We sell handling equipment from a catalogue to small workshops and builders of assembly cells. Their light robots pick turned and moulded parts out of close-set trays, gripping them from outside or from inside. They need a small pneumatic parallel gripper with two jaws that move in step. The parts are already well placed, so a short, strong stroke serves better than a long one. Users make their own fingers.

The gripper works in dry workshop air with some dust and no splashing. A robot controller must be able to check either jaw at any chosen point of its stroke.

It has to fit what customers own:

- Adapter plate: four M5 screws on 42 x 27 mm, or M4 screws from the jaw side; two 4 mm dowels 42 mm apart.
- Side mounting: two M4 screws 42 mm apart and two 4 mm dowels 20 mm apart, all 18 mm from the adapter plate.
- Air: M5 fittings, or hose-free through the plate by M3 ports 28 mm apart, 10 mm off the centreline.
- Fingers: two M4 screws per jaw at 13 mm pitch, with 6 mm centring sleeves.
- Switches: two flush M8 inductive switches, 1.5 mm range.

| Target | Value |
|---|---|
| Grip force at each finger face, 6 bar | 200 N |
| Travel of each jaw | 3 mm |
| Time for a full stroke | 0.02 s |
| Workpiece held by friction | 2 kg |
| Highest supply pressure | 8 bar |
| Size without fingers and switches, any jaw position | at most 85 x 40 x 45 mm |
| Mass without fingers and switches | at most 320 g |
| Protection | IP40 |
| Works cost | at most €120 |
| Yearly volume | 3,000 |

**Design reasoning**

**1. What 200 N at each jaw asks of the air**

Two fingers at 200 N and a friction coefficient of 0.1 hold 2 x 200 x 0.1 = 40 N. A 2 kg part weighs 20 N, which leaves about 10 m/s² for the robot's acceleration.

Sliding drives lose much of their force, so I allow 60% efficiency. The mechanism must then deliver 400 / 0.6 = 667 N before friction. Gripping from outside and inside needs air power both ways, so the cylinder is double-acting.

**2. Gearing the piston to fit a 40 mm width**

A piston geared 1:1 to the jaws, through a rack and pinion for instance, needs 667 / 0.6 = 1,111 mm², a 37.6 mm bore. In a 40 mm body that leaves 1.2 mm walls and no room for cover screws.

A wedge that trades 2 mm of piston travel for 1 mm of jaw travel halves the piston force. With an 8 mm stem the bore comes to 27.8 mm, so I take 28 mm. The closing side has 565 mm² and gives 339 N, or 679 N at the hooks. The opening side has 616 mm² and gives 369 N.

The piston drives each jaw 3.15 mm, to cover the play in the hook, and so travels 6.3 mm. A 3:1 wedge needs 9.45 mm. The cylinder and the wedge's space each grow by 3.15 mm, and the 40 mm height becomes 46.3 mm, over the limit.

**3. One wedge that pushes and pulls**

The flanks lean 26.6 degrees from the piston's axis. Each end of the wedge is a T-hook in a slanted slot of its jaw. The outer flanks push the jaws open and the inner flanks pull them shut, so both jaws stay in step without springs.

The lips' worst case is one jaw meeting the work first on closing. One hook then takes 339 / sin 26.6° = 758 N. At least 5.2 mm of hook height stays engaged, with 1.7 mm of lip on each side, about 20 mm² in all. That is 38 MPa, or 51 MPa at 8 bar, light for hardened steel with a core yield strength of about 600 MPa.

Wedge and jaws are 16MnCr5, case-hardened. No grinding wheel reaches into the slots. They are milled soft and used as hardened, with 0.08 mm of play. This costs a little lost motion on reversal and saves a finishing operation.

The lost motion is 0.08 / cos 26.6° = 0.09 mm, so 6 mm of piston travel would move each jaw only 2.91 mm. The piston is therefore 7.7 mm thick instead of 8 and travels 6.3 mm: 6.3 / 2 - 0.09 = 3.06 mm, which leaves 0.06 mm for tolerances. With the jaws closed, the wedge stops 0.2 mm below the guide's roof.

**4. Carrying the side load of a blocked jaw**

When one jaw meets the work first on opening, the 369 N thrust pushes the wedge sideways with twice that, 738 N. A bronze bush in the dividing wall and an acetal guide ring on the piston share it. They stand 13.2 mm apart closed, but only 6.9 mm open. Without friction, the bush takes (738 x 20.8 - 369 x 9.5) / 6.9 = 1,717 N at the open end. Over 7.95 x 4.7 mm this is 46 MPa. The ring takes 979 N, or 14 MPa. A longer bush would add height, of which the limit leaves 5 mm. The high bush load stays open until a wear test at 8 bar with one jaw blocked; if the bush wears, it must be lengthened.

The piston is hollow underneath and drops over the bush, so the bush head costs no cylinder length. The stem's O-ring lies in an open seat in that head, under a pressed cap. This avoids cutting an internal groove in an 8 mm bore.

**5. Plain guides, for the cost aim**

Ball guides would run with less friction, but they need hardened rails and cages for each jaw. I choose steel T-jaws on hard-anodised aluminium, greased. The ribs have 0.05 mm of play, and at least 21 mm of them stays on the guide's roof when open. Short ramps at the inner ends keep edges off the coating.

**6. Cylinder and guide in one body**

A separate cylinder would need a screwed, dowelled joint and its own alignment. One block of 7075-T6 holds both. In steel, an estimated 105 g housing would gain about 190 g and break the mass limit.

The 4.2 mm mounting holes are M5 tap drills at the top and clear an M4 screw from below. Their 7.4 mm counterbores leave 0.8 mm of wall beside the guide. The side dowel pilots leave 0.8 mm beside the cylinder. Even if that wall ran right round, 8 bar would stress it to 0.8 x 14 / 0.8 = 14 MPa.

**7. Air without pipes**

Each chamber has an M5 port on both long sides and an M3 port in the cover; spare ports are plugged. Port A rises to the cover and opens the jaws. Port B goes down to a cross drilling at the cylinder floor and closes them. At 315 mm/s the piston needs 194 cm³/s, which moves at 62 m/s through one 2 mm drilling.

The cover sits 0.1 mm below the mounting face. Its feet set the gasket's squeeze at 0.3 mm. A pin stops cover and gasket from going on turned, which would join the chambers.

**8. Seeing any point of the stroke**

A stepped steel cam slides in each jaw's outer end. Its head passes 0.5 mm under the switch, and its tail 3 mm under, beyond the 1.5 mm range. An M2 screw moves it from -0.5 to +3.5 mm, so the step can cross the switch's axis anywhere in the stroke. A second M2 screw locks it, reached through a notch in the housing's end. There are no cables inside.

One polyamide bracket, turned upside down for the other end, holds either switch. That makes 6,000 identical mouldings a year from one tool.

**9. Making**

- Housing: milled on six sides, hard anodised, cylinder polished. Guide and bore are cut 0.025 mm oversize for the coat.
- Jaws and wedge: milled (the wedge turned first), case-hardened; ribs, ramps, stem and accessible flanks ground.
- Piston, bush and seal cap: turned.
- Cover and cams: milled from bar.
- Gasket and 2 mm jaw-side plate: laser-cut.
- Brackets: moulded. Adjusting screws: cold headed. Type plates: die-cut film.
- Bought: four-lobed piston seal, O-ring, copper screw seal, guide ring, spring pin, plugs, screws and the check valve packed with the gripper.

**10. Assembly and service**

1. Seal in the port and side plugs. Press in the bush, drop in its O-ring and press on the cap.
2. Insert the wedge from the jaw side and leave it 12.6 mm short of home.
3. Fit cams and screws to the jaws. Slide each jaw in until it butts on its hook, then push the wedge home; it draws both jaws in.
4. Screw on the jaw-side plate, which backs the wedge.
5. Fit the piston with its rings and secure its M4 screw with thread locker.
6. Press the pin into the cover, hang the gasket on it and screw the cover on. Fit its plugs, then the brackets and type plates.
7. Test for leaks, stroke and force, then pack the gripper with its check valve.

The cover comes off with four screws, helped by a prying slit, and gives access to the piston's screw; the seal comes out with the piston. A plugged hole serves for greasing the guide.

**11. Check against the brief**

| Target | Verdict |
|---|---|
| 200 N per jaw | To be tested: 679 x 0.6 / 2 = 204 N closing, only 2% or 0.1 bar in hand, which the check valve's opening pressure may use up; the bore must then grow |
| 3 mm travel | Not shown yet: 6.3 mm of piston travel at 2:1 gives 3.15 mm, less 0.09 mm for the hook's play, or 3.06 mm. Only 0.06 mm is left for tolerances, so those of cylinder depth, piston and hook must be added up, and the piston thinned if they take more; the travel is still to be measured |
| 0.02 s stroke | To be tested with the check valve in place |
| 2 kg workpiece | To be tested with the grip force |
| 8 bar | To be tested; the bush rises to 61 MPa with one jaw blocked |
| Size | Met: 75 x 36 x 40 mm; 77 mm long with jaws open and cams fully out; 85 x 40 x 45 mm is allowed |
| Mass | Met: 280 g expected, 40 g under the 320 g limit |
| IP40 | Met: the switch pockets are open at the housing's ends, but over the cam's tail a 1 mm wire reaches only the cam's pocket in the jaw, which has an end wall. The widest way into the guide is along the ribs' 0.6 mm corner chamfers; with 0.05 mm of play each way it passes (0.6 + 2 x 0.05) x (2 - √2) = 0.41 mm. There are no wipers, so finer dust gets in; a run in workshop dust must show whether the guide needs them |
| €120 | Not costed; plain guides, unground slots and the shared bracket serve it, while the check valve adds to the cost. Pieces, work and valve must be costed before release |
| Interfaces | Met for the screw, dowel and port patterns: base 42 x 27 mm, dowels 42 mm; side 42 and 20 mm, 18 mm from the plate; M3 ports 28 mm apart, 10 mm off centre; fingers 13 mm, sleeves 6 mm; sealing of the hose-free ports is to be tested, as the cover lies 0.1 mm below the adapter plate |
| Check at any point of the stroke | To be tested with customers' switches; the cam's setting covers the full 3 mm |
| 3,000 a year | To be proven in production |

Weak spots remain. Long fingers tip the jaws: 200 N at 60 mm adds 12 N·m, and the extra guide friction lowers the grip. The force test must find the longest finger that still gets 200 N, as the catalogue's limit. The piston lands without cushioning; an endurance test with heavy fingers must show that stops and hooks last, or buffers must be added. Nothing in the gripper itself holds the grip if the air fails. A double piloted check valve with a hand vent is therefore to be packed with each gripper; its type isn't chosen, nor is it in the model yet. The user must fit it close to the ports, or to the adapter plate's inlets if the air comes hose-free; its price counts towards the €120. It takes some pressure and slows the exhaust, so grip force and stroke time must be tested with it in place. Finger screws may enter the jaw only 8 mm, or they meet the cam or its adjusting screw.

The gripper's release waits for all open points above except the yearly volume, and for tests of the valve's hold on a 2 kg part with the air cut, the finger limit and the jaws' travel.

design.py (build123d, millimetres) builds the pieces and their assembly, and ends with product, the parts list, where each made piece names the folder of its shop programs. Its other words: bodies: what moves as one, the first standing still; joins: how the copies of a body hold; joints: a tree, each at 0 in the pose drawn; flexible: thin and springy; stops: copies that meet at the end of a range; couples: gears, screws, belts and cables; order: each copy with the way it comes from, and how far; show: about six seconds of the product at work; stands: false if it is held, hung or bolted down; mounted: what a wall, door or bench holds; carries: the load of its use; yearly: how many are made in a year; spec: the ratings, loads, sizes and flows of such a product; drives: what moves each axis; tools: tool points with their payload.

FILE: design.py
"""Pneumatic two-jaw parallel gripper, size 64, short stroke: a piston drives two T-guided base jaws through a wedge hook."""

from math import atan, cos, degrees, pi, radians, sin, sqrt, tan

from build123d import *


# Metric threads: pitch, tap drill, key size of the set screw
PITCH = {2: 0.4, 2.5: 0.45, 3: 0.5, 4: 0.7, 5: 0.8}
TAP_DRILL = {2: 1.6, 2.5: 2.05, 3: 2.5, 4: 3.3, 5: 4.2}
SET_KEY = {2: 0.9, 2.5: 1.3, 3: 1.5, 4: 2, 5: 2.5}
SUNK_HEAD = 2.24  # diameters across the head of an ISO 10642 screw
EDGE = 0.4  # edge chamfer
SINK = 0.3  # chamfer at the mouth of a hole

# Housing; heights count from its jaw-side face
LENGTH, WIDTH, HEIGHT = 64, 36, 38
CYLINDER_LENGTH, SHOULDER_Z = 52, 21
END_WIDTH, BEVEL = 29.5, 5.5
RECESS_LENGTH, RECESS_DEPTH = 35, 5
SEAT_Z = HEIGHT - RECESS_DEPTH
NECK_WIDTH, GUIDE_WIDTH = 11, 18
LIP_Z, ROOF_Z = 5.5, 15
GUIDE_Z = (LIP_Z + ROOF_Z) / 2
NOTCH_Z, NOTCH_HEIGHT, NOTCH_DEPTH = 12, 4, 2.5
COAT = 0.025  # hard anodising
GROWTH = COAT / 2  # what it adds to a face; guide and cylinder are cut so much deeper, and have their sizes once coated

# Cylinder
BORE, FLOOR_Z, STEM = 28, 19, 8
BORE_LEAD, LEAD_ANGLE = 0.7, 30

# Stem bush, pressed into the cylinder's floor, and the cap that shuts its seal's open seat; heights count from the floor
BUSH_SEAT, BUSH_FOOT, BUSH_HEAD_D, BUSH_HEAD = 12, 3.8, 14, 3.2
PRESS = 0.04  # interference; in the housing it closes the bush's bore by 0.02
STEM_SEAL_BORE, STEM_CORD, SEAL_SEAT_D, SEAL_SEAT_DEPTH = 7.5, 1.5, 10.4, 2
STEM_SEAL_Z = FLOOR_Z + BUSH_HEAD - SEAL_SEAT_DEPTH / 2
CAP_D, CAP_HOLE, CAP_SKIRT, CAP_THICK = 16, 8.4, 2.8, 0.8

# Mounting: M5 from the base or ISO 4762 M4 from the jaw side, M4 from the side, ISO 2338 dowels in 4 H7
MOUNT_X, MOUNT_Y = 21, 13.5
MOUNT_THREAD, BOLT_HOLE, BOLT_SEAT = 10, 4.2, 7.4
BOLT_SEAT_Z, SIDE_SEAT_DEPTH = 24, 10  # depths of the counterbores
CROSS_Z, SIDE_DOWEL_X = 20, 10
DOWEL, DOWEL_DEPTH = 4, 5
DOWEL_PILOT, DOWEL_PILOT_DEPTH = 3.8, 5.6

# Air: M5 ports, A (opens) at +x and B (closes) at -x; M3 hose-free ports in the cover
PORT_X, PORT_Z = 14.5, 28
PORT_THREAD, PORT_DRILL = 6.7, 9
RISER_X, RISER_Y, RISER = 14, 10, 2  # upright drillings in line with the hose-free ports
FEED_Z, GREASE_Z = 19.5, 11.5
FEED, PLUG_THREAD, PLUG_DRILL = 2.2, 5.5, 7
FEED_DEPTH = WIDTH / 2 + RISER_Y + FEED / 2
PLUG_SUNK, COVER_PLUG_SUNK = 0.4, 0.1

# Type plates, without their lettering: length, height, level
FRONT_LABEL, BACK_LABEL = (24, 9, 12), (20.5, 5, 25.5)
LABEL_THICK, LABEL_POCKET, LABEL_PLAY = 0.3, 0.4, 0.2

# Cover; heights count from its seat
COVER_LENGTH, COVER_THICK = 34.8, 4.9
COVER_SCREW_X, COVER_SCREW_Y = 9, 15
COVER_HOLE, HEAD_POCKET, HEAD_POCKET_DEPTH = 3.4, 6.4, 2
COVER_THREAD, COVER_DRILL, COVER_SINK = 6, 7, 0.1
PRY_LENGTH, PRY_HEIGHT, PRY_RADIUS = 16, 0.5, 5  # prying slit under the plugged side's edge
LAND_D, POCKET_D, POCKET_DEPTH = 27.9, 34.4, 1.2  # the piston's stop, and the gasket's pocket round it
FOOT_Y = 13.3  # the four corner feet begin here
DOME_D, DOME_HEIGHT, AIR_GROOVE_DEPTH = 12, 3.5, 1.5  # room for the piston screw's head
PIN_X, PIN_Y, PIN_D, PIN_LENGTH, PIN_OUT = -RISER_X, 14.5, 2, 5, 1.3  # ISO 8752 pin: cover and gasket go on one way only
PIN_HOLE, PIN_HOLE_DEPTH = 2.3, 1.5

# Cover gasket: the feet stop its squeeze at 0.3, which is 11 to 27% on sheet that is 0.15 off
GASKET_THICK, GASKET_BORE, GASKET_D, GASKET_PLAY = 1.5, 28, 32.6, 0.2
EAR_D, TAB_WIDTH = 6, 5

# Piston; heights count from its underside
PISTON_D, PISTON_THICK = 27.8, 7.7
HUB_D, HUB_HEIGHT = 20, 0.5
HOLLOW_D, HOLLOW_DEPTH = CAP_D + 1, BUSH_HEAD + CAP_THICK + 0.3
SOCKET_Z, PISTON_HOLE = HOLLOW_DEPTH + 2, 4.3
RING_GROOVE_D, RING_LAND = 25, 0.7  # so the seal stops clear of B's cross drilling, and the guide ring clear of the bore's lead-in
GUIDE_RING_WIDTH, GUIDE_RING_PLAY, GUIDE_RING_GAP = 2.5, 0.04, 1
RING_CORD, RING_GROOVE_WIDTH = 1.78, 2.2
GUIDE_RING_Z = PISTON_THICK - RING_LAND - GUIDE_RING_WIDTH / 2
RING_Z = GUIDE_RING_Z - GUIDE_RING_WIDTH / 2 - RING_LAND - RING_GROOVE_WIDTH / 2
PISTON_GROOVES = [(RING_Z, RING_GROOVE_WIDTH), (GUIDE_RING_Z, GUIDE_RING_WIDTH)]
WASHER_BORE, WASHER_D, WASHER_THICK = 4.2, 7.9, 1  # DIN 7603 sealing ring 4 x 8
PISTON_Z = SEAT_Z - PISTON_THICK
PISTON_STROKE = PISTON_Z - FLOOR_Z

# Wedge hook; its flanks are measured square to the slant, from the middle of the head's top
JAW_STROKE = 3.15  # the hook's play takes 0.09 of it
RATIO = JAW_STROKE / PISTON_STROKE
SLANT = degrees(atan(RATIO))
HEAD_Z, HEAD_HEIGHT, HEAD_D = 14.8, 8, 23
HOOK_WIDTH, WEB_WIDTH, HOOK_ROOT = 8, 3.6, 0.5
CORE_FLANK, CLOSING_FLANK, OPENING_FLANK = 4.3, 7.5, 10.5
FLANK_PLAY, SIDE_PLAY = 0.04, 0.1  # no wheel reaches into the jaws' slots: they are milled to size soft, not wire-cut, and have play for the quench
HOOK_LEAD, HOOK_LEAD_ANGLE = 0.8, 30
NOSE_FLANK, WEB_SLOT = CORE_FLANK + 0.2, WEB_WIDTH + 2 * HOOK_ROOT
STEM_D, STEM_LENGTH = STEM - 0.05, PISTON_Z + SOCKET_Z - HEAD_Z
STEM_LEAD, STEM_LEAD_ANGLE = 1.2, 20  # its small end passes freely through the seated seal
STEM_THREAD, STEM_DRILL = 8, 9.5
RELIEF_D, RELIEF_WIDTH = 7.5, 0.8

# Base jaw; x counts from the piston's axis with the jaws closed, heights as in the housing
FINGER_Z, JAW_END = 2, LENGTH / 2
JAW_NOSE, NOSE_Z, NOSE_END = 0.35, 0.2, 10.5  # the nose closes the gap under the jaw plate
GUIDE_PLAY = 0.05  # in the coated guide
JAW_NECK, JAW_WIDTH = NECK_WIDTH - 2 * SIDE_PLAY, GUIDE_WIDTH - GUIDE_PLAY
RIB_Z, JAW_TOP = LIP_Z + GUIDE_PLAY / 2, ROOF_Z - GUIDE_PLAY / 2
RIB_ROOT, RIB_CHAMFER = 0.5, 0.6  # a T-slot cutter leaves the guide's corners square, so the ribs are chamfered
RAMP_LENGTH, RAMP_ANGLE = 1.5, 10  # ground at the nose, above and below, so that no edge scrapes the guide
RAMP_Y = (JAW_NECK + RIB_ROOT) / 2
MOUTH_X, MOUTH_D, MOUTH_Z = -0.65, 10, 2.5  # the slot's lips are cut back at its mouth, so that the jaw slides over the hook's tip and butts on it
FINGER_X, FINGER_PITCH = 14.5, 13  # M4 screws that go 8 deep at most, with seats for centring sleeves of 6
SLEEVE_D, SLEEVE_DEPTH, FINGER_THREAD, FINGER_DRILL = 6, 2, 9.9, 11
DOVETAIL_Z, DOVETAIL_WIDTH, DOVETAIL_ANGLE = 10.4, 13.6, 60
DOVETAIL_LENGTH, DOVETAIL_RADIUS = 7.8, 4
CAM_POCKET, CAM_POCKET_WIDTH, CAM_POCKET_RADIUS = 12, 9.6, 2

# Switching cam; heights count from its sole
# The user's flush M8 switch (range 1.5) stands 0.5 over the head and 3 over the tail, and switches as the step between them crosses its axis.
# Head outward, the cam signals "closed" or "gripped outside"; turned end for end, "open" or "gripped inside". It comes parked flush with the jaw.
CAM_WIDTH, CAM_HEIGHT, CAM_PLAY = 11.8, 4.5, 0.05
CAM_LENGTH, CAM_TAIL = 8, 2  # the step lies midway
CAM_SETTING = (-0.5, 3.5)  # set s out, the step is on the switch's axis at 3 - s of the jaw's stroke
ADJUSTER_Z, CAM_SLOT = 1.6, 2.2
ADJUSTER_LENGTH, ADJUSTER_THREAD, ADJUSTER_SOCKET = 17.5, 8, 1.2  # M2, in the pocket's end wall
CAM_TRAVEL = (CAM_SETTING[0], ADJUSTER_LENGTH - CAM_POCKET + PITCH[2])  # screwed on beyond its setting, the cam comes out to be turned round
COLLAR_D, COLLAR_THICK, COLLAR_PLAY = 3, 1.4, 0.1  # lies in the cam and moves it both ways
LOCK, LOCK_LENGTH, LOCK_X, LOCK_Z = 2, 2.5, 30.2, DOVETAIL_Z + 1.1  # set screw against the cam's flat; slackened, it still lies under the rib's face

# Jaw-side plate
PLATE_LENGTH, PLATE_WIDTH, PLATE_THICK, PLATE_RADIUS = 20, 24, 2, 0.5
PLATE_SCREW_X, PLATE_SCREW_Y, PLATE_HOLE, PLATE_SINK = 6, 8.5, 2.4, 4.6
PLATE_THREAD, PLATE_DRILL = 3.8, 4.4
PLATE_SCREW_SUNK = (PLATE_SINK - SUNK_HEAD * 2) / 2

# Sensor bracket; the third screw clamps the user's M8 inductive switch in its bore, and x counts from its back
BRACKET_THICK, BRACKET_WIDTH, BRACKET_HEIGHT, BRACKET_Z = 11.5, 20, 16, 29.3
BRACKET_CORNER, BRACKET_RADIUS, BRACKET_DRAFT = 0.9, 0.6, 0.5
SENSOR_X, SENSOR_D, SLIT_X, SLIT = 5, 8, 5.5, 1
BRACKET_SCREW_Y, BRACKET_SCREW_PITCH = 6.3, 7.4
BRACKET_HOLE, BRACKET_SEAT, BRACKET_SEAT_X = 3.2, 5.8, 8.3
BRACKET_THREAD, BRACKET_DRILL = 5.5, 6.3
CORINGS = [(-7, 0, 3, 1.8, 5), (7, 4.8, 3, 3.4, 3.4), (7, -4.8, 3, 3.4, 3.4)]  # y, z, width, height, depth
BRACKET_SCREWS = [(-BRACKET_SCREW_Y, BRACKET_SCREW_PITCH / 2), (-BRACKET_SCREW_Y, -BRACKET_SCREW_PITCH / 2), (BRACKET_SCREW_Y, 0)]

SIDES = (1, -1)
THROUGH = 50


def corners(x, y):
    """The four places of a pattern that is symmetric both ways."""
    return [(x, y), (-x, y), (-x, -y), (x, -y)]


def mouth(point, outward):
    """The place of a hole: its middle on the face, and the way out of it."""
    return Plane(origin=point, z_dir=outward)


def side_mouth(x, side, z):
    return mouth((x, side * WIDTH / 2, z), (0, side, 0))


def sunk_hole(d, depth, sink=SINK):
    CounterSinkHole(d / 2, d / 2 + sink, depth, counter_sink_angle=90)


def tapped_hole(size, thread, drill, sink=SINK):
    sunk_hole(size, thread, sink)
    Hole(TAP_DRILL[size] / 2, drill)


def dowel_hole():
    sunk_hole(DOWEL, DOWEL_DEPTH)
    Hole(DOWEL_PILOT / 2, DOWEL_PILOT_DEPTH)


def slant_plane(z):
    """Square to the hook at +x: its x runs across the flanks, its normal along them."""
    lean = radians(SLANT)
    return Plane(origin=(0, 0, z), x_dir=(cos(lean), 0, -sin(lean)), z_dir=(sin(lean), 0, cos(lean)))


def flank_x(flank, depth):
    """Where a flank lies, so far under the head's top."""
    return flank / cos(radians(SLANT)) - depth * RATIO


def band(start, end, width):
    """A rectangle from start to end along the sketch's x."""
    with Locations(((start + end) / 2, 0)):
        Rectangle(end - start, width)


def symmetric(half):
    """The closed outline of which half, the side at +x, is given counterclockwise."""
    Polygon(*half, *[(-x, y) for x, y in reversed(half)], align=None)


def make_housing():
    inner, outer = CYLINDER_LENGTH / 2, LENGTH / 2
    with BuildPart() as lug:
        with BuildSketch():
            Polygon((inner, -WIDTH / 2), (outer, -END_WIDTH / 2), (outer, END_WIDTH / 2), (inner, WIDTH / 2), align=None)
        extrude(amount=SHOULDER_Z)
        chamfer(lug.edges().group_by(Axis.Z)[-1].sort_by(Axis.X)[1:], EDGE)

    with BuildPart() as housing:
        # Cylinder section, with the recess for the cover
        with BuildSketch(Plane.XY.offset(SHOULDER_Z)):
            Rectangle(CYLINDER_LENGTH, WIDTH)
            chamfer(vertices(), EDGE)
        extrude(amount=HEIGHT - SHOULDER_Z)
        with Locations((0, 0, HEIGHT)):
            Box(RECESS_LENGTH, WIDTH, 2 * RECESS_DEPTH, mode=Mode.SUBTRACT)
        rim = [e for e in housing.edges() if abs(e.center().Y) > WIDTH / 2 - 0.01 and abs(e.center().X) < RECESS_LENGTH / 2 + 0.01 and e.center().Z > SEAT_Z - 0.01]
        chamfer(rim, EDGE)
        chamfer(housing.edges().group_by(Axis.Z)[-1], EDGE)

        # Guide section: tapered ends, bevels and the T-slot
        Box(CYLINDER_LENGTH, WIDTH, SHOULDER_Z, align=(Align.CENTER, Align.CENTER, Align.MIN))
        add([lug.part, mirror(lug.part, Plane.YZ, mode=Mode.PRIVATE)])
        with BuildSketch(Plane.YZ):
            Polygon((WIDTH / 2 - BEVEL, 0), (WIDTH / 2, 0), (WIDTH / 2, BEVEL), align=None)
            mirror(about=Plane.YZ)
            neck, wall, lip, roof = NECK_WIDTH / 2, GUIDE_WIDTH / 2 + GROWTH, LIP_Z - GROWTH, ROOF_Z + GROWTH
            symmetric([(neck + EDGE, 0), (neck, EDGE), (neck, lip - EDGE), (neck + EDGE, lip), (wall, lip), (wall, roof)])
        extrude(amount=outer, both=True, mode=Mode.SUBTRACT)

        # Pockets through which the sensors see the cams
        with BuildSketch():
            with Locations((outer, 0), (-outer, 0)):
                Circle(NECK_WIDTH / 2)
        extrude(amount=SHOULDER_Z, mode=Mode.SUBTRACT)

        # Lead-in round both mouths of the T-slot
        for side in SIDES:
            for width, height in ((NECK_WIDTH, HEIGHT), (GUIDE_WIDTH, ROOF_Z - LIP_Z)):
                with BuildSketch(Plane(origin=(side * outer, 0, GUIDE_Z), x_dir=(0, 1, 0), z_dir=(-side, 0, 0))):
                    Rectangle(width + 2 * EDGE, height + 2 * EDGE)
                extrude(amount=2 * EDGE, taper=45, mode=Mode.SUBTRACT)

        # Notches through which a key reaches the cams' locking screws, and the ends' lower chamfer
        with BuildSketch(Plane.XZ):
            with Locations((outer, NOTCH_Z)):
                half = [(0, NOTCH_HEIGHT / 2 + EDGE), (-EDGE, NOTCH_HEIGHT / 2), (-NOTCH_DEPTH, NOTCH_HEIGHT / 2)]
                Polygon(*half, *[(x, -z) for x, z in reversed(half)], align=None)
            Polygon((outer - EDGE, 0), (outer, 0), (outer, EDGE), align=None)
            mirror(about=Plane.YZ)
        extrude(amount=WIDTH / 2, both=True, mode=Mode.SUBTRACT)

        # Cylinder and the bush's seat, each with a lead-in, and the hole for the cover's pin
        bore, seat, lead = BORE / 2 + GROWTH, BUSH_SEAT / 2, BORE_LEAD * tan(radians(LEAD_ANGLE))
        with BuildSketch(Plane.XZ):
            Polygon((0, ROOF_Z), (seat, ROOF_Z), (seat, FLOOR_Z - SINK), (seat + SINK, FLOOR_Z), (bore, FLOOR_Z), (bore, SEAT_Z - BORE_LEAD), (bore + lead, SEAT_Z), (0, SEAT_Z), align=None)
        revolve(axis=Axis.Z, mode=Mode.SUBTRACT)
        with Locations((PIN_X, PIN_Y, SEAT_Z)):
            sunk_hole(PIN_HOLE, PIN_HOLE_DEPTH)

        # Base mounting
        with Locations(*[(x, y, HEIGHT) for x, y in corners(MOUNT_X, MOUNT_Y)]):
            tapped_hole(5, MOUNT_THREAD, HEIGHT - BOLT_SEAT_Z)
        with Locations(*[mouth((x, y, 0), (0, 0, -1)) for x, y in corners(MOUNT_X, MOUNT_Y)]):
            Hole(BOLT_SEAT / 2, BOLT_SEAT_Z)
        with Locations(*[(side * MOUNT_X, 0, HEIGHT) for side in SIDES]):
            dowel_hole()

        # Side mounting
        with Locations(*[side_mouth(side * MOUNT_X, -1, CROSS_Z) for side in SIDES]):
            sunk_hole(BOLT_HOLE, WIDTH)
        with Locations(*[side_mouth(side * MOUNT_X, 1, CROSS_Z) for side in SIDES]):
            sunk_hole(BOLT_SEAT, SIDE_SEAT_DEPTH)
        with Locations(*[side_mouth(side * SIDE_DOWEL_X, -1, CROSS_Z) for side in SIDES]):
            dowel_hole()

        # Air ports on both long faces
        with Locations(*[side_mouth(x, side, PORT_Z) for x, side in corners(PORT_X, 1)]):
            tapped_hole(5, PORT_THREAD, PORT_DRILL)

        # A rises to the cover; B goes down to a cross drilling that opens at the cylinder's floor
        with Locations(*[(RISER_X, side * RISER_Y, SEAT_Z) for side in SIDES]):
            Hole(RISER / 2, SEAT_Z - PORT_Z)
        with Locations(*[(-RISER_X, side * RISER_Y, SEAT_Z) for side in SIDES]):
            Hole(RISER / 2, SEAT_Z - FEED_Z)
        with Locations(side_mouth(-RISER_X, 1, FEED_Z)):
            tapped_hole(4, PLUG_THREAD, PLUG_DRILL)
            Hole(FEED / 2, FEED_DEPTH)

        # Greasing hole, which opens into the guide beside the wedge
        with Locations(side_mouth(0, 1, GREASE_Z)):
            tapped_hole(4, PLUG_THREAD, WIDTH / 2)

        # Threads for cover, plate and brackets
        with Locations(*[(x, y, SEAT_Z) for x, y in corners(COVER_SCREW_X, COVER_SCREW_Y)]):
            tapped_hole(3, COVER_THREAD, COVER_DRILL, COVER_SINK)
        with Locations(*[mouth((x, y, 0), (0, 0, -1)) for x, y in corners(PLATE_SCREW_X, PLATE_SCREW_Y)]):
            tapped_hole(2, PLATE_THREAD, PLATE_DRILL)
        with Locations(*[mouth((side * inner, y, BRACKET_Z + z), (side, 0, 0)) for side in SIDES for y, z in BRACKET_SCREWS]):
            tapped_hole(3, BRACKET_THREAD, BRACKET_DRILL)

        # Pockets for the type plates
        for side, (length, height, level) in ((-1, FRONT_LABEL), (1, BACK_LABEL)):
            with BuildSketch(Plane(origin=(0, side * WIDTH / 2, level), x_dir=(1, 0, 0), z_dir=(0, side, 0))):
                SlotOverall(length + 2 * LABEL_PLAY, height + 2 * LABEL_PLAY)
            extrude(amount=-LABEL_POCKET, mode=Mode.SUBTRACT)
    return housing.part


def dovetail_half_width(height):
    """Half the width of the cam's groove, so far above its floor."""
    return DOVETAIL_WIDTH / 2 - height / tan(radians(DOVETAIL_ANGLE))


def ramp_start(z):
    """Where the ramp at the nose leaves the sliding face at that height."""
    return flank_x(NOSE_FLANK, HEAD_Z - z) + RAMP_LENGTH


def make_base_jaw():
    rib, neck = JAW_WIDTH / 2, JAW_NECK / 2
    with BuildPart() as jaw:
        with BuildSketch(Plane.YZ.offset(JAW_NOSE)):
            symmetric([(neck, NOSE_Z), (neck, RIB_Z), (rib - RIB_CHAMFER, RIB_Z), (rib, RIB_Z + RIB_CHAMFER), (rib, JAW_TOP - RIB_CHAMFER), (rib - RIB_CHAMFER, JAW_TOP)])
            fillet(vertices().group_by(Axis.Y)[1].sort_by(Axis.X)[1:3], RIB_ROOT)
        extrude(amount=JAW_END - JAW_NOSE)
        with BuildSketch():
            band(NOSE_END, JAW_END, JAW_WIDTH)
        extrude(amount=FINGER_Z, mode=Mode.SUBTRACT)

        # Slanted nose with a lead-in on each rib, and the T-slot for the hook
        with BuildSketch(slant_plane(HEAD_Z)):
            band(-HEAD_D, NOSE_FLANK, WIDTH)
            Polygon((NOSE_FLANK, rib - RIB_CHAMFER), (NOSE_FLANK + RIB_CHAMFER, rib), (NOSE_FLANK, rib), align=None)
            mirror(about=Plane.XZ)
            band(0, OPENING_FLANK, WEB_SLOT)
            band(CLOSING_FLANK - FLANK_PLAY, OPENING_FLANK + FLANK_PLAY, HOOK_WIDTH + 2 * SIDE_PLAY)
        extrude(amount=THROUGH, both=True, mode=Mode.SUBTRACT)

        # Flared mouth of that slot, and the ramps
        with Locations(mouth((MOUTH_X, 0, 0), (0, 0, -1))):
            Hole(MOUTH_D / 2, MOUTH_Z)
        run = 2 * RAMP_LENGTH
        for z, rise, edges in ((JAW_TOP, -1, [(-rib, rib)]), (RIB_Z, 1, [(RAMP_Y, rib), (-rib, -RAMP_Y)])):
            x, slope = ramp_start(z), rise * tan(radians(RAMP_ANGLE))
            for near, far in edges:
                with BuildSketch(Plane.XZ.offset(-far)):
                    Polygon((x - run, z + run * slope), (x - run, z - run * slope), (x + run, z - run * slope), align=None)
                extrude(amount=far - near, dir=(0, -1, 0), mode=Mode.SUBTRACT)

        # Dovetail for the cam, and the pocket in whose end the adjusting screw has its thread
        depth = JAW_TOP - DOVETAIL_Z
        with BuildSketch(Plane.XY.offset(DOVETAIL_Z)):
            with Locations((JAW_END, 0)):
                RectangleRounded(2 * (DOVETAIL_LENGTH + DOVETAIL_RADIUS), DOVETAIL_WIDTH, DOVETAIL_RADIUS)
        extrude(amount=depth, taper=90 - DOVETAIL_ANGLE, mode=Mode.SUBTRACT)
        with BuildSketch(Plane.XY.offset(DOVETAIL_Z)):
            with Locations((JAW_END, 0)):
                RectangleRounded(2 * CAM_POCKET, CAM_POCKET_WIDTH, CAM_POCKET_RADIUS)
        extrude(amount=depth, mode=Mode.SUBTRACT)
        with Locations(mouth((JAW_END - CAM_POCKET, 0, DOVETAIL_Z + ADJUSTER_Z), (1, 0, 0))):
            Hole(2 / 2, JAW_END - CAM_POCKET - FINGER_X)
        with Locations(mouth((LOCK_X, rib, LOCK_Z), (0, 1, 0))):
            sunk_hole(LOCK, rib)

        # Finger fixing
        with Locations(*[mouth((FINGER_X + k * FINGER_PITCH, 0, FINGER_Z), (0, 0, -1)) for k in range(2)]):
            sunk_hole(SLEEVE_D, SLEEVE_DEPTH)
            Hole(4 / 2, FINGER_THREAD)
            Hole(TAP_DRILL[4] / 2, FINGER_DRILL)
    return jaw.part


def make_wedge_hook():
    """Stem and roof-shaped head, with a slanted T-hook for each jaw"""
    lead, groove = STEM_LEAD * tan(radians(STEM_LEAD_ANGLE)), CLOSING_FLANK - CORE_FLANK
    flare = radians(SLANT + HOOK_LEAD_ANGLE)
    flare_plane = Plane(origin=(flank_x(CLOSING_FLANK, HOOK_LEAD), 0, -HOOK_LEAD), x_dir=(cos(flare), 0, -sin(flare)), z_dir=(sin(flare), 0, cos(flare)))
    groove_ys = [side * (WEB_WIDTH + HOOK_WIDTH) / 2 for side in SIDES]
    with BuildPart() as wedge:
        with BuildSketch(Plane.XZ):
            Polygon((0, -HEAD_HEIGHT), (HEAD_D / 2, -HEAD_HEIGHT), (HEAD_D / 2, 0), (RELIEF_D / 2, 0), (RELIEF_D / 2, RELIEF_WIDTH), (STEM_D / 2, RELIEF_WIDTH),
                    (STEM_D / 2, STEM_LENGTH - STEM_LEAD), (STEM_D / 2 - lead, STEM_LENGTH), (0, STEM_LENGTH), align=None)
        revolve(axis=Axis.Z)
        Box(THROUGH, HOOK_WIDTH, THROUGH, mode=Mode.INTERSECT)
        with BuildPart(mode=Mode.SUBTRACT):
            with BuildSketch(slant_plane(0)):
                band(OPENING_FLANK, HEAD_D, WIDTH)
                with Locations(*[(CORE_FLANK + groove / 2, y) for y in groove_ys]):
                    RectangleRounded(groove, HOOK_WIDTH, HOOK_ROOT)
            extrude(amount=THROUGH, both=True)

            # Lead-in of the closing flanks; the turned rim is that of the opening flanks
            with BuildSketch(flare_plane):
                with Locations(*[(0, y) for y in groove_ys]):
                    RectangleRounded(groove / 2, HOOK_WIDTH, HOOK_ROOT, align=(Align.MAX, Align.CENTER))
            extrude(amount=2 * HOOK_LEAD, both=True)
            split(bisect_by=Plane.XY, keep=Keep.BOTTOM)
            split(bisect_by=Plane.XY.offset(-HEAD_HEIGHT), keep=Keep.TOP)
            mirror(about=Plane.YZ)
        with Locations((0, 0, STEM_LENGTH)):
            tapped_hole(4, STEM_THREAD, STEM_DRILL)
    return wedge.part


def make_stem_bush():
    """Takes the wedge's side load, with the piston's guide ring, when one jaw meets the work first"""
    foot, head, bore, seat = (BUSH_SEAT + PRESS) / 2, (BUSH_HEAD_D + PRESS) / 2, STEM / 2, SEAL_SEAT_D / 2
    floor = BUSH_HEAD - SEAL_SEAT_DEPTH
    with BuildPart() as bush:
        with BuildSketch(Plane.XZ):
            Polygon((bore + SINK, -BUSH_FOOT), (foot - SINK, -BUSH_FOOT), (foot, SINK - BUSH_FOOT), (foot, 0), (head, 0), (head, BUSH_HEAD - SINK), (head - SINK, BUSH_HEAD),
                    (seat + SINK, BUSH_HEAD), (seat, BUSH_HEAD - SINK), (seat, floor), (bore, floor), (bore, SINK - BUSH_FOOT), align=None)
        revolve(axis=Axis.Z)
    return bush.part


def make_seal_cap():
    """Pressed over the bush's head; the air holds the seal away from it"""
    rim, bore, hole = CAP_D / 2, BUSH_HEAD_D / 2, CAP_HOLE / 2
    with BuildPart() as cap:
        with BuildSketch(Plane.XZ):
            Polygon((bore + SINK, -CAP_SKIRT), (rim, -CAP_SKIRT), (rim, CAP_THICK), (hole, CAP_THICK), (hole, 0), (bore, 0), (bore, SINK - CAP_SKIRT), align=None)
        revolve(axis=Axis.Z)
    return cap.part


def make_piston():
    """Hollow over the stem bush; the hub keeps a gap under the piston, so that air reaches its face"""
    rim, hollow, socket = PISTON_D / 2, HOLLOW_D / 2, STEM / 2
    with BuildPart() as piston:
        with BuildSketch(Plane.XZ):
            Polygon((PISTON_HOLE / 2, SOCKET_Z), (socket, SOCKET_Z), (socket, HOLLOW_DEPTH + SINK), (socket + SINK, HOLLOW_DEPTH), (hollow, HOLLOW_DEPTH), (hollow, SINK), (hollow + SINK, 0),
                    (HUB_D / 2, 0), (HUB_D / 2 + HUB_HEIGHT, HUB_HEIGHT), (rim - EDGE, HUB_HEIGHT), (rim, HUB_HEIGHT + EDGE), (rim, PISTON_THICK - EDGE), (rim - EDGE, PISTON_THICK),
                    (PISTON_HOLE / 2, PISTON_THICK), align=None)
            for z, width in PISTON_GROOVES:
                with Locations((RING_GROOVE_D / 2, z)):
                    Rectangle(rim, width, align=(Align.MIN, Align.CENTER), mode=Mode.SUBTRACT)
        revolve(axis=Axis.Z)
    return piston.part


def air_grooves(width):
    """From the two A drillings to the middle of the cylinder."""
    for side in SIDES:
        SlotCenterPoint((RISER_X / 2, side * RISER_Y / 2), (RISER_X, side * RISER_Y), width)


def pin_tab(width):
    """From the blind B drilling to the pin."""
    SlotCenterPoint((PIN_X, (RISER_Y + PIN_Y) / 2), (PIN_X, PIN_Y), width)


def pry_ends():
    """The middles of the prying slit's round ends."""
    run_out = sqrt(PRY_HEIGHT * (2 * PRY_RADIUS - PRY_HEIGHT))
    return [(side * (PRY_LENGTH / 2 - run_out), -WIDTH / 2 + EDGE, PRY_HEIGHT - PRY_RADIUS) for side in SIDES]


def make_cylinder_cover():
    with BuildPart() as cover:
        with BuildSketch():
            Rectangle(COVER_LENGTH, WIDTH)
            chamfer(vertices(), EDGE)
        extrude(amount=COVER_THICK)

        # Pockets for the screw heads, open to the edge
        with BuildSketch(Plane.XY.offset(COVER_THICK)):
            for x, y in corners(COVER_SCREW_X, WIDTH / 2):
                with Locations((x, y)):
                    SlotCenterToCenter(WIDTH - 2 * COVER_SCREW_Y, HEAD_POCKET, rotation=90)
        extrude(amount=-HEAD_POCKET_DEPTH, mode=Mode.SUBTRACT)
        chamfer(cover.edges().group_by(Axis.Z)[-1], SINK)

        # Pocket for the gasket, walled by four feet that limit the squeeze and, at the ends, by the housing
        with BuildSketch():
            Circle(POCKET_D / 2)
            Rectangle(COVER_LENGTH, 2 * FOOT_Y)
            pin_tab(TAB_WIDTH + 2 * GASKET_PLAY)
            Circle(LAND_D / 2, mode=Mode.SUBTRACT)
        extrude(amount=POCKET_DEPTH, mode=Mode.SUBTRACT)
        with Locations(mouth((PIN_X, PIN_Y, 0), (0, 0, -1))):
            Hole(PIN_D / 2, PIN_LENGTH - PIN_OUT)

        # Prying slit
        x, y, z = pry_ends()[0]
        with BuildSketch(Plane.XZ.offset(-y)):
            with Locations((0, z)):
                SlotCenterToCenter(2 * x, 2 * PRY_RADIUS)
                Rectangle(THROUGH, THROUGH, align=(Align.CENTER, Align.MIN), mode=Mode.INTERSECT)
        revolve(axis=Axis((0, y, z), (1, 0, 0)), mode=Mode.SUBTRACT)

        # The air's way in
        with Locations(mouth((0, 0, 0), (0, 0, -1))):
            Hole(DOME_D / 2, DOME_HEIGHT)
        with BuildSketch():
            air_grooves(RISER)
        extrude(amount=AIR_GROOVE_DEPTH, mode=Mode.SUBTRACT)

        with Locations(*corners(COVER_SCREW_X, COVER_SCREW_Y)):
            Hole(COVER_HOLE / 2)
        with Locations(*[(side * RISER_X, -RISER_Y, COVER_THICK) for side in SIDES]):
            sunk_hole(3, COVER_THICK)
    return cover.part


def make_cover_gasket():
    """Seals the bore, takes A in with it and keeps B apart"""
    with BuildPart() as gasket:
        with BuildSketch() as outline:
            Circle(GASKET_D / 2)
            with Locations(*corners(RISER_X, RISER_Y)):
                Circle(EAR_D / 2)
            pin_tab(TAB_WIDTH)
            with Locations(*corners(COVER_SCREW_X, COVER_SCREW_Y)):
                Circle(COVER_HOLE / 2, mode=Mode.SUBTRACT)
            with Locations((PIN_X, PIN_Y)):
                Circle(PIN_D / 2, mode=Mode.SUBTRACT)
            with BuildSketch(mode=Mode.SUBTRACT):
                Circle(GASKET_BORE / 2)
                air_grooves(RISER + GASKET_PLAY)
            with Locations((-RISER_X, -RISER_Y)):
                Circle((RISER + GASKET_PLAY) / 2, mode=Mode.SUBTRACT)
        extrude(outline.sketch, GASKET_THICK)
    return gasket.part


def cam_section():
    """Half of the cam's dovetail; the locking screw bears on its flat."""
    half, slope = CAM_WIDTH / 2, tan(radians(DOVETAIL_ANGLE))
    foot = dovetail_half_width(0) - CAM_PLAY
    return [(half, 0), (half, (foot - half) * slope), (foot - CAM_HEIGHT / slope, CAM_HEIGHT)]


def make_switching_cam():
    with BuildPart() as cam:
        with BuildSketch(Plane.YZ):
            symmetric(cam_section())
        extrude(amount=-CAM_LENGTH)
        ends = cam.edges().group_by(Axis.X)
        chamfer(ends[0] + ends[-1], SINK)

        # Step down to the tail
        with BuildSketch(Plane.XY.offset(CAM_TAIL)):
            band(-CAM_LENGTH, -CAM_LENGTH / 2, DOVETAIL_WIDTH)
        extrude(amount=CAM_HEIGHT, mode=Mode.SUBTRACT)

        # Slot that drops over the adjusting screw, and a cross slot for its collar
        with BuildSketch(Plane.YZ):
            SlotCenterToCenter(2 * ADJUSTER_Z, CAM_SLOT, rotation=90)
        extrude(amount=-CAM_LENGTH, mode=Mode.SUBTRACT)
        with BuildSketch():
            with Locations((-CAM_LENGTH / 2, 0)):
                SlotCenterToCenter(COLLAR_D, COLLAR_THICK + COLLAR_PLAY, rotation=90)
        extrude(amount=ADJUSTER_Z + COLLAR_D / 2 + COLLAR_PLAY, mode=Mode.SUBTRACT)
    return cam.part


def adjuster_head():
    """The adjusting screw's half section from under its collar to its outer end, as (radius, z)."""
    low, high = (-CAM_LENGTH - COLLAR_THICK) / 2, (COLLAR_THICK - CAM_LENGTH) / 2
    return [(2 / 2, low), (COLLAR_D / 2, low), (COLLAR_D / 2, high), (2 / 2, high), (2 / 2, 0)]


def make_adjusting_screw():
    """Its socket takes the same key as the locking screw"""
    return screw(turned(2, ADJUSTER_LENGTH, adjuster_head()), SET_KEY[2], ADJUSTER_SOCKET)


def make_jaw_plate():
    with BuildPart() as plate:
        with BuildSketch():
            RectangleRounded(PLATE_LENGTH, PLATE_WIDTH, PLATE_RADIUS)
        extrude(amount=PLATE_THICK)
        with Locations(*[mouth((x, y, 0), (0, 0, -1)) for x, y in corners(PLATE_SCREW_X, PLATE_SCREW_Y)]):
            CounterSinkHole(PLATE_HOLE / 2, PLATE_SINK / 2, counter_sink_angle=90)
    return plate.part


def bracket_block():
    """The bracket's outside, drafted from the parting line round its back."""
    with BuildPart() as block:
        with BuildSketch(Plane.YZ):
            RectangleRounded(BRACKET_WIDTH, BRACKET_HEIGHT, BRACKET_CORNER)
        extrude(amount=BRACKET_THICK, taper=BRACKET_DRAFT)
        fillet(block.edges().group_by(Axis.X)[-1], BRACKET_RADIUS)
    return block.part


def bracket_slit():
    """The upper half of the sensor's bore and of the slit that the third screw draws shut."""
    with BuildPart() as slit:
        with BuildSketch():
            with Locations((SENSOR_X, 0)):
                Circle(SENSOR_D / 2)
        extrude(amount=BRACKET_HEIGHT, taper=-BRACKET_DRAFT)
        with BuildSketch():
            with Locations((SLIT_X, 0)):
                Rectangle(SLIT, BRACKET_WIDTH, align=(Align.CENTER, Align.MIN))
        extrude(amount=BRACKET_HEIGHT, taper=-BRACKET_DRAFT)
    return slit.part


def make_sensor_bracket():
    with BuildPart() as bracket:
        add(bracket_block())
        add(bracket_slit(), mode=Mode.SUBTRACT)
        add(bracket_slit().mirror(Plane.XY), mode=Mode.SUBTRACT)
        with Locations(*[mouth((BRACKET_THICK, y, z), (1, 0, 0)) for y, z in BRACKET_SCREWS]):
            CounterBoreHole(BRACKET_HOLE / 2, BRACKET_SEAT / 2, BRACKET_THICK - BRACKET_SEAT_X)

        # Cored out from the back
        for y, z, width, height, depth in CORINGS:
            with BuildSketch(Plane.YZ):
                with Locations((y, z)):
                    RectangleRounded(width, height, BRACKET_RADIUS)
            extrude(amount=depth, taper=2 * BRACKET_DRAFT, mode=Mode.SUBTRACT)
            fillet(bracket.edges(Select.LAST).group_by(Axis.X)[-1], EDGE)
    return bracket.part


def label(length, height):
    with BuildPart() as plate:
        with BuildSketch():
            SlotOverall(length, height)
        extrude(amount=LABEL_THICK)
    return plate.part


def make_type_plate():
    return label(*FRONT_LABEL[:2])


def make_port_side_plate():
    return label(*BACK_LABEL[:2])


# Bought parts


def screw(profile, key, key_depth):
    """A screw from its turned body, with a hexagon socket in its top."""
    with BuildPart() as part:
        add(profile)
        with BuildSketch(Plane.XY.offset(profile.bounding_box().max.Z)):
            RegularPolygon(key / 2, 6, major_radius=False)
        extrude(amount=-key_depth, mode=Mode.SUBTRACT)
    return part.part


def turned(size, length, head):
    """A shank with its chamfered tip, under a head given as a line of (radius, z)."""
    tip = 0.12 * size
    with BuildPart() as part:
        with BuildSketch(Plane.XZ):
            Polygon((0, -length), (size / 2 - tip, -length), (size / 2, tip - length), *head, (0, head[-1][1]), align=None)
        revolve(axis=Axis.Z)
    return part.part


def make_cap_screw(size, length, head=5.5, key=2.5):
    return screw(turned(size, length, [(size / 2, 0), (head / 2, 0), (head / 2, 0.9 * size), (0.45 * head, size)]), key, 0.55 * size)


def make_set_screw(size, length):
    return screw(turned(size, length, [(size / 2, 0)]), SET_KEY[size], min(0.39 * length, size))


def make_countersunk_screw(size, length):
    head = SUNK_HEAD * size
    return screw(turned(size, length, [(size / 2, (size - head) / 2), (head / 2, 0)]), 1.3, 0.8)


def make_button_screw(size, length):
    head, height, rim, crown, key = {3: (5.7, 1.65, 0.25, 2.6, 2), 4: (7.6, 2.2, 0.33, 3.1, 2.5)}[size]
    with BuildPart() as part:
        add(turned(size, length, [(size / 2, 0)]))
        with BuildSketch(Plane.XZ):
            with BuildLine():
                Polyline((crown / 2, height), (0, height), (0, 0), (head / 2, 0), (head / 2, rim))
                RadiusArc((head / 2, rim), (crown / 2, height), -head / 2)
            make_face()
        revolve(axis=Axis.Z)
    return screw(part.part, key, 2 / 3 * height)


def make_o_ring(bore, cord):
    with BuildPart() as ring:
        Torus((bore + cord) / 2, cord / 2)
    return ring.part


def make_piston_seal():
    """Four-lobed ring, as stretched onto the piston."""
    lobe = RING_CORD / 5
    with BuildPart() as ring:
        with BuildSketch(Plane.XZ):
            with Locations(((RING_GROOVE_D + BORE) / 4, 0)):
                Rectangle(RING_CORD - lobe, RING_CORD - lobe)
                with GridLocations(RING_CORD - 2 * lobe, RING_CORD - 2 * lobe, 2, 2):
                    Circle(lobe)
        revolve(axis=Axis.Z)
    return ring.part


def make_guide_ring():
    with BuildPart() as ring:
        with BuildSketch():
            Circle((BORE - GUIDE_RING_PLAY) / 2)
            Circle(RING_GROOVE_D / 2, mode=Mode.SUBTRACT)
            Rectangle(GUIDE_RING_GAP, BORE, align=(Align.CENTER, Align.MIN), mode=Mode.SUBTRACT)
        extrude(amount=(GUIDE_RING_WIDTH - GUIDE_RING_PLAY) / 2, both=True)
    return ring.part


def make_spring_pin():
    wall, taper, slot = 0.4, 0.45, 0.24
    with BuildPart() as pin:
        Cylinder(PIN_D / 2, PIN_LENGTH, align=(Align.CENTER, Align.CENTER, Align.MIN))
        chamfer(pin.edges().filter_by(GeomType.CIRCLE), taper, wall / 2)
        with BuildSketch():
            Circle(PIN_D / 2 - wall)
            Rectangle(slot, PIN_D, align=(Align.CENTER, Align.MIN))
        extrude(amount=PIN_LENGTH, mode=Mode.SUBTRACT)
    return pin.part


def make_screw_seal():
    with BuildPart() as washer:
        with BuildSketch():
            Circle(WASHER_D / 2)
            Circle(WASHER_BORE / 2, mode=Mode.SUBTRACT)
        extrude(amount=WASHER_THICK)
    return washer.part


def at(x=0, y=0, z=0, turn=(0, 0, 0)):
    return Location((x, y, z + PLATE_THICK), turn)

FACING = {"+x": (0, 90, 0), "-x": (0, -90, 0), "+y": (-90, 0, 0), "-y": (90, 0, 0), "-z": (180, 0, 0)}
JAWS = [at(turn=(0, 0, angle)) for angle in (0, 180)]
BRACKETS = [at(CYLINDER_LENGTH / 2, 0, BRACKET_Z), at(-CYLINDER_LENGTH / 2, 0, BRACKET_Z, (0, 180, 0))]

if __name__ == "__main__":
    base_jaw, cam, bracket = make_base_jaw(), make_switching_cam(), make_sensor_bracket()
    adjusting_screw, locking_screw = make_adjusting_screw(), make_set_screw(LOCK, LOCK_LENGTH)
    cover_screw, plate_screw, bracket_screw = make_button_screw(3, 8), make_countersunk_screw(2, 5), make_cap_screw(3, 12)
    port_plug, side_plug, cover_plug = make_set_screw(5, 5), make_set_screw(4, 4), make_set_screw(3, 3)
    plug_y, label_y = WIDTH / 2 - PLUG_SUNK, WIDTH / 2 - LABEL_POCKET
    assembly = Compound(children=[
        at() * make_housing(),  # Housing-1
        at(z=SEAT_Z) * make_cylinder_cover(),  # Cylinder cover-1
        at(z=SEAT_Z) * make_cover_gasket(),  # Cover gasket-1
        at(PIN_X, PIN_Y, SEAT_Z - PIN_OUT) * make_spring_pin(),  # Cover pin-1
        *[at(x, y, SEAT_Z + COVER_THICK - HEAD_POCKET_DEPTH) * cover_screw for x, y in corners(COVER_SCREW_X, COVER_SCREW_Y)],  # Cover screw
        *[at(side * RISER_X, -RISER_Y, SEAT_Z + COVER_THICK - COVER_PLUG_SUNK) * cover_plug for side in SIDES],  # Cover plug
        *[at(side * PORT_X, -plug_y, PORT_Z, FACING["-y"]) * port_plug for side in SIDES],  # Port plug
        *[at(x, plug_y, z, FACING["+y"]) * side_plug for x, z in ((-RISER_X, FEED_Z), (0, GREASE_Z))],  # Side plug
        at(z=FLOOR_Z) * make_stem_bush(),  # Stem bush-1
        at(z=STEM_SEAL_Z) * make_o_ring(STEM_SEAL_BORE, STEM_CORD),  # Stem seal-1
        at(z=FLOOR_Z + BUSH_HEAD) * make_seal_cap(),  # Seal cap-1
        at(z=HEAD_Z) * make_wedge_hook(),  # Wedge hook-1
        at(z=PISTON_Z) * make_piston(),  # Piston-1
        at(z=PISTON_Z + RING_Z) * make_piston_seal(),  # Piston seal-1
        at(z=PISTON_Z + GUIDE_RING_Z) * make_guide_ring(),  # Guide ring-1
        at(z=SEAT_Z) * make_screw_seal(),  # Screw seal-1
        at(z=SEAT_Z + WASHER_THICK) * make_button_screw(4, 8),  # Piston screw-1
        *[jaw * base_jaw for jaw in JAWS],  # Base jaw
        *[jaw * Location((JAW_END, 0, DOVETAIL_Z)) * cam for jaw in JAWS],  # Switching cam
        *[jaw * Location((JAW_END, 0, DOVETAIL_Z + ADJUSTER_Z), FACING["+x"]) * adjusting_screw for jaw in JAWS],  # Adjusting screw
        *[jaw * Location((LOCK_X, CAM_WIDTH / 2 + LOCK_LENGTH, LOCK_Z), FACING["+y"]) * locking_screw for jaw in JAWS],  # Locking screw
        at(z=-PLATE_THICK) * make_jaw_plate(),  # Jaw plate-1
        *[at(x, y, PLATE_SCREW_SUNK - PLATE_THICK, FACING["-z"]) * plate_screw for x, y in corners(PLATE_SCREW_X, PLATE_SCREW_Y)],  # Plate screw
        *[place * bracket for place in BRACKETS],  # Sensor bracket
        *[place * Location((BRACKET_SEAT_X, y, z), FACING["+x"]) * bracket_screw for place in BRACKETS for y, z in BRACKET_SCREWS[:2]],  # Bracket screw
        *[place * Location((BRACKET_SEAT_X, *BRACKET_SCREWS[2]), FACING["+x"]) * bracket_screw for place in BRACKETS],  # Sensor clamp screw
        at(0, -label_y, FRONT_LABEL[2], FACING["-y"]) * make_type_plate(),  # Type plate-1
        at(0, label_y, BACK_LABEL[2], FACING["+y"]) * make_port_side_plate(),  # Port side plate-1
    ])

# Supply: air at 6 bar (2 to 8) from a 5/2 valve outside, through the check valve packed with the gripper; there are no electrics inside.
# Port A fills the cover side (616 mm2, 369 N) and opens the jaws; port B fills the stem side (565 mm2, 339 N) and closes them.
# The wedge doubles the force: 679 N, or 407 N at both jaws together after 40% friction.
CLOSING_AREA = pi / 4 * (BORE**2 - STEM**2)
RATED_BAR, MOST_BAR = 6, 8
RATED_FORCE, PEAK_FORCE = (round(CLOSING_AREA * bar / 10) for bar in (RATED_BAR, MOST_BAR))
GRIP, PAYLOAD_KG = 200, 2  # newtons at each jaw; the workpiece, held by friction
UP, DOWN = [0, 0, 1], [0, 0, -1]
HANDS = (("right", 1, 1), ("left", 2, -1))
ENTRY = HEAD_Z - MOUTH_Z + 0.3  # so far down the wedge waits while the jaws slide in over its hooks' tips


def copies(name, count):
    return [f"{name}-{k}" for k in range(1, count + 1)]


def jaw_steps(k, side):
    """The cam is dropped over its screw and drawn into the jaw by it. The jaw slides in until it butts on the lowered wedge."""
    waiting = {f"{name}-{n}": [way * ENTRY * RATIO, 0, 0] for _, n, way in HANDS[:k] for name in ("Base jaw", "Switching cam", "Adjusting screw", "Locking screw")}
    return [{"group": f"cam {k}", "steps": [{"put": [f"Switching cam-{k}"]}, {"put": [f"Adjusting screw-{k}"], "from": DOWN, "travel": 6}]},
            {"group": f"jaw {k}", "steps": [{"put": [f"Base jaw-{k}"]},
                                            {"put": [f"@cam {k}"], "from": [side, 0, 0], "travel": 20},
                                            {"put": [f"Locking screw-{k}"], "from": [0, side, 0], "travel": 8}]},
            {"put": [f"@jaw {k}"], "from": [side, 0, 0], "travel": 40, "aside": {"Wedge hook-1": [0, 0, -ENTRY], **waiting}}]


def jaw_joints(hand, k, side):
    """The jaw's guide and its cam's setting: the adjusting screw turns in the jaw and takes the cam along both ways, the locking screw clamps it."""
    place = [side * LOCK_X, 0, PLATE_THICK + DOVETAIL_Z + ADJUSTER_Z]
    return [{"name": f"{hand} jaw", "type": "slide", "on": "housing", "moves": f"{hand} jaw", "at": [side * JAW_END / 2, 0, PLATE_THICK + GUIDE_Z], "axis": [side, 0, 0], "range": [0, JAW_STROKE]},
            {"name": f"{hand} cam", "type": "slide", "on": f"{hand} jaw", "moves": f"{hand} cam", "at": place, "axis": [side, 0, 0], "range": list(CAM_TRAVEL),
             "comes_out": True, "holds_by": [f"Locking screw-{k}", f"Switching cam-{k}"]},
            {"name": f"{hand} adjuster", "type": "screw", "on": f"{hand} jaw", "moves": f"{hand} adjuster", "at": place, "axis": [side, 0, 0], "pitch": PITCH[2],
             "range": [360 * travel / PITCH[2] for travel in CAM_TRAVEL], "comes_out": True}]


def bracket_steps(k, side):
    return [{"put": [f"Sensor bracket-{k}"], "from": [side, 0, 0], "travel": 20},
            {"put": [f"Bracket screw-{2 * k - 1}", f"Bracket screw-{2 * k}", f"Sensor clamp screw-{k}"], "from": [side, 0, 0], "travel": 20}]


product = {
    "name": "Pneumatic two-jaw parallel gripper, size 64, short stroke",
    "yearly": 3000,
    "pieces": {
        "Housing": {"folder": "housing", "material": "aluminium 7075-T6", "finish": "#a08c68 anodised aluminium"},
        "Cylinder cover": {"folder": "cylinder_cover", "material": "aluminium 6061-T6", "finish": "#77747f anodised aluminium"},
        "Cover gasket": {"folder": "cover_gasket", "material": "rubber NBR", "finish": "#4a3426 rubber"},
        "Stem bush": {"folder": "stem_bush", "material": "phosphor bronze", "finish": "bronze"},
        "Seal cap": {"folder": "seal_cap", "material": "aluminium 6061-T6", "finish": "aluminium"},
        "Piston": {"folder": "piston", "material": "aluminium 6061-T6", "finish": "aluminium"},
        "Wedge hook": {"folder": "wedge_hook", "material": "case-hardening steel 16MnCr5", "finish": "steel"},
        "Base jaw": {"folder": "base_jaw", "material": "case-hardening steel 16MnCr5", "finish": "blackened steel"},
        "Switching cam": {"folder": "switching_cam", "material": "free-cutting steel 11SMnPb30", "finish": "blackened steel"},
        "Adjusting screw": {"folder": "adjusting_screw", "material": "stainless steel 304", "finish": "stainless steel"},
        "Jaw plate": {"folder": "jaw_plate", "material": "steel DC01", "finish": "blackened steel"},
        "Sensor bracket": {"folder": "sensor_bracket", "material": "PA6-GF30", "finish": "black plastic"},
        "Type plate": {"folder": "type_plate", "material": "PET", "finish": "#27489c plastic"},
        "Port side plate": {"folder": "port_side_plate", "material": "PET", "finish": "#27489c plastic"},
        "Piston seal": {"bought": "X-ring 23.52x1.78 NBR 70", "material": "rubber NBR", "finish": "black rubber", "grams": 0.3},
        "Guide ring": {"bought": "split piston guide ring 28 x 25 x 2.5, acetal", "material": "acetal (POM)", "finish": "white plastic", "grams": 0.4, "flexible": True},
        "Cover pin": {"bought": "slotted spring pin ISO 8752 2 x 5, heavy duty, 2.82 kN", "material": "spring steel", "finish": "oiled spring steel", "grams": 0.07, "flexible": True},
        "Stem seal": {"bought": "ORING 7.5x1.5", "material": "rubber NBR"},
        "Screw seal": {"bought": "flat sealing ring DIN 7603 4 x 8 x 1, copper, for M4", "material": "copper", "finish": "copper", "grams": 0.3},
        "Piston screw": {"bought": "ISO7380 M4x8"},
        "Cover screw": {"bought": "ISO7380 M3x8", "finish": "stainless steel"},
        "Cover plug": {"bought": "ISO4026 M3x3", "finish": "stainless steel"},
        "Port plug": {"bought": "ISO4026 M5x5", "finish": "stainless steel"},
        "Side plug": {"bought": "ISO4026 M4x4", "finish": "zinc steel"},
        "Locking screw": {"bought": "ISO4026 M2x2.5", "finish": "blackened steel"},
        "Plate screw": {"bought": "ISO10642 M2x5", "finish": "blackened steel"},
        "Bracket screw": {"bought": "ISO4762 M3x12", "finish": "stainless steel"},
        "Sensor clamp screw": {"bought": "ISO4762 M3x12", "finish": "stainless steel"},
    },
    "bodies": {
        "housing": ["Housing-1"],
        "piston": ["Piston-1", "Piston seal-1", "Guide ring-1", "Screw seal-1", "Piston screw-1", "Wedge hook-1"],
        **{f"{hand} jaw": [f"Base jaw-{k}", f"Locking screw-{k}"] for hand, k, side in HANDS},
        **{f"{hand} cam": [f"Switching cam-{k}"] for hand, k, side in HANDS},
        **{f"{hand} adjuster": [f"Adjusting screw-{k}"] for hand, k, side in HANDS},
    },
    "joins": [["Type plate-1", "Housing-1", "glue"], ["Port side plate-1", "Housing-1", "glue"],
              ["Stem bush-1", "Housing-1", "press"], ["Seal cap-1", "Stem bush-1", "press"], ["Cover pin-1", "Cylinder cover-1", "press"],
              *[[plug, "Housing-1", "glue"] for plug in copies("Port plug", 2) + copies("Side plug", 2)],
              *[[plug, "Cylinder cover-1", "glue"] for plug in copies("Cover plug", 2)],
              ["Piston screw-1", "Wedge hook-1", "glue"]],
    "joints": [
        {"name": "piston", "type": "slide", "on": "housing", "moves": "piston", "at": [0, 0, PLATE_THICK + FLOOR_Z], "axis": DOWN, "range": [0, PISTON_STROKE]},
        *[joint for hand, k, side in HANDS for joint in jaw_joints(hand, k, side)],
    ],
    "couples": [{"follows": f"{hand} jaw", "drive": "piston", "ratio": RATIO, "between": [f"Base jaw-{k}", "Wedge hook-1"]} for hand, k, side in HANDS]
               + [{"follows": f"{hand} cam", "drive": f"{hand} adjuster", "ratio": PITCH[2] / 360, "between": [f"Switching cam-{k}", f"Adjusting screw-{k}"]} for hand, k, side in HANDS],
    "stops": [{"joint": "piston", "at": 0, "between": ["Piston-1", "Cylinder cover-1"]},
              {"joint": "piston", "at": PISTON_STROKE, "between": ["Piston-1", "Housing-1"]}],
    # The ratings are those of the closing stroke; opening is 9% stronger
    "drives": [{"joint": "piston", "by": ["Housing-1", "Piston-1"], "rated": RATED_FORCE, "peak": PEAK_FORCE, "speed": 315}],
    "tools": [{"on": "Base jaw-1", "at": [FINGER_X + FINGER_PITCH / 2, 0, PLATE_THICK + FINGER_Z], "payload_kg": PAYLOAD_KG}],
    "carries": [{"on": copies("Base jaw", 2), "newtons": 10 * PAYLOAD_KG}],
    "stands": False,  # at work, the housing is bolted to the robot's adapter plate
    "mounted": ["Housing-1"],
    "order": [
        {"put": ["Housing-1"]},
        {"put": copies("Port plug", 2), "from": [0, -1, 0], "travel": 10},
        {"put": copies("Side plug", 2), "from": [0, 1, 0], "travel": 10},
        {"put": ["Stem bush-1"], "from": UP, "travel": 25},
        {"put": ["Stem seal-1"], "from": UP, "travel": 25},
        {"put": ["Seal cap-1"], "from": UP, "travel": 25},
        # The wedge waits with its stem in the bush's mouth and its head outside; pushed home, it draws both jaws in along the slant
        {"put": ["Wedge hook-1"], "from": DOWN, "travel": 35},
        *jaw_steps(1, 1),
        *jaw_steps(2, -1),
        # The plate backs the wedge while the piston is screwed on
        {"put": ["Jaw plate-1"], "from": DOWN, "travel": 10},
        {"put": copies("Plate screw", 4), "from": DOWN, "travel": 10},
        {"group": "piston", "steps": [{"put": ["Piston-1"]}, {"put": ["Piston seal-1"], "from": DOWN, "travel": 10}, {"put": ["Guide ring-1"], "from": UP, "travel": 10}]},
        {"put": ["@piston"], "from": UP, "travel": 20},
        {"group": "piston screw", "steps": [{"put": ["Piston screw-1"]}, {"put": ["Screw seal-1"], "from": DOWN, "travel": 12}]},
        {"put": ["@piston screw"], "from": UP, "travel": 25},
        {"group": "cover", "steps": [{"put": ["Cylinder cover-1"]}, {"put": ["Cover pin-1"], "from": DOWN, "travel": 8}, {"put": ["Cover gasket-1"], "from": DOWN, "travel": 8}]},
        {"put": ["@cover"], "from": UP, "travel": 10},
        {"put": copies("Cover screw", 4), "from": UP, "travel": 12},
        {"put": copies("Cover plug", 2), "from": UP, "travel": 8},
        *bracket_steps(1, 1),
        *bracket_steps(2, -1),
        {"put": ["Type plate-1"], "from": [0, -1, 0], "travel": 5},
        {"put": ["Port side plate-1"], "from": [0, 1, 0], "travel": 5},
    ],
    "show": [{"move": {"piston": PISTON_STROKE}, "seconds": 1.2}, {"move": {"piston": PISTON_STROKE / 3}, "seconds": 0.8}, {"move": {"piston": PISTON_STROKE / 3}, "seconds": 1},
             {"move": {"piston": PISTON_STROKE}, "seconds": 0.8}, {"move": {"piston": 0}, "seconds": 0.8},
             {"move": {"piston": PISTON_STROKE}, "seconds": 0.7}, {"move": {"piston": 0}, "seconds": 0.7}],
    "spec": {
        "size": [CYLINDER_LENGTH + 2 * BRACKET_THICK, WIDTH, HEIGHT + PLATE_THICK],
        "grams": 280,
        "ip": 40,
        "mates": [["Housing-1", "M5"], ["Base jaw-1", "M4"], ["Base jaw-2", "M4"]],
        "work": [{"drive": "piston", "by": "fluid", "out": jaw, "travel": JAW_STROKE, "newtons": GRIP, "rated": RATED_FORCE} for jaw in ("right jaw", "left jaw")],
        "loads": [{"in": "Housing-1", "bar": MOST_BAR},
                  *[{"on": f"Base jaw-{k}", "newtons": GRIP, "way": [side, 0, 0], "at": [side * FINGER_X, 0, PLATE_THICK + FINGER_Z]} for hand, k, side in HANDS]],
        # Each way ends in a closed chamber, which vents back through its own port
        "flows": [{"of": "air", "bar": RATED_BAR, "in": [PORT_X, WIDTH / 2 - 1, PLATE_THICK + PORT_Z], "out": [DOME_D / 2 - 1, 0, PLATE_THICK + SEAT_Z + DOME_HEIGHT / 2], "bore": 1},
                  {"of": "air", "bar": RATED_BAR, "in": [-PORT_X, WIDTH / 2 - 1, PLATE_THICK + PORT_Z], "out": [-(CAP_D + BORE) / 4, 0, PLATE_THICK + FLOOR_Z + PISTON_STROKE / 2], "bore": 1}],
    },
}
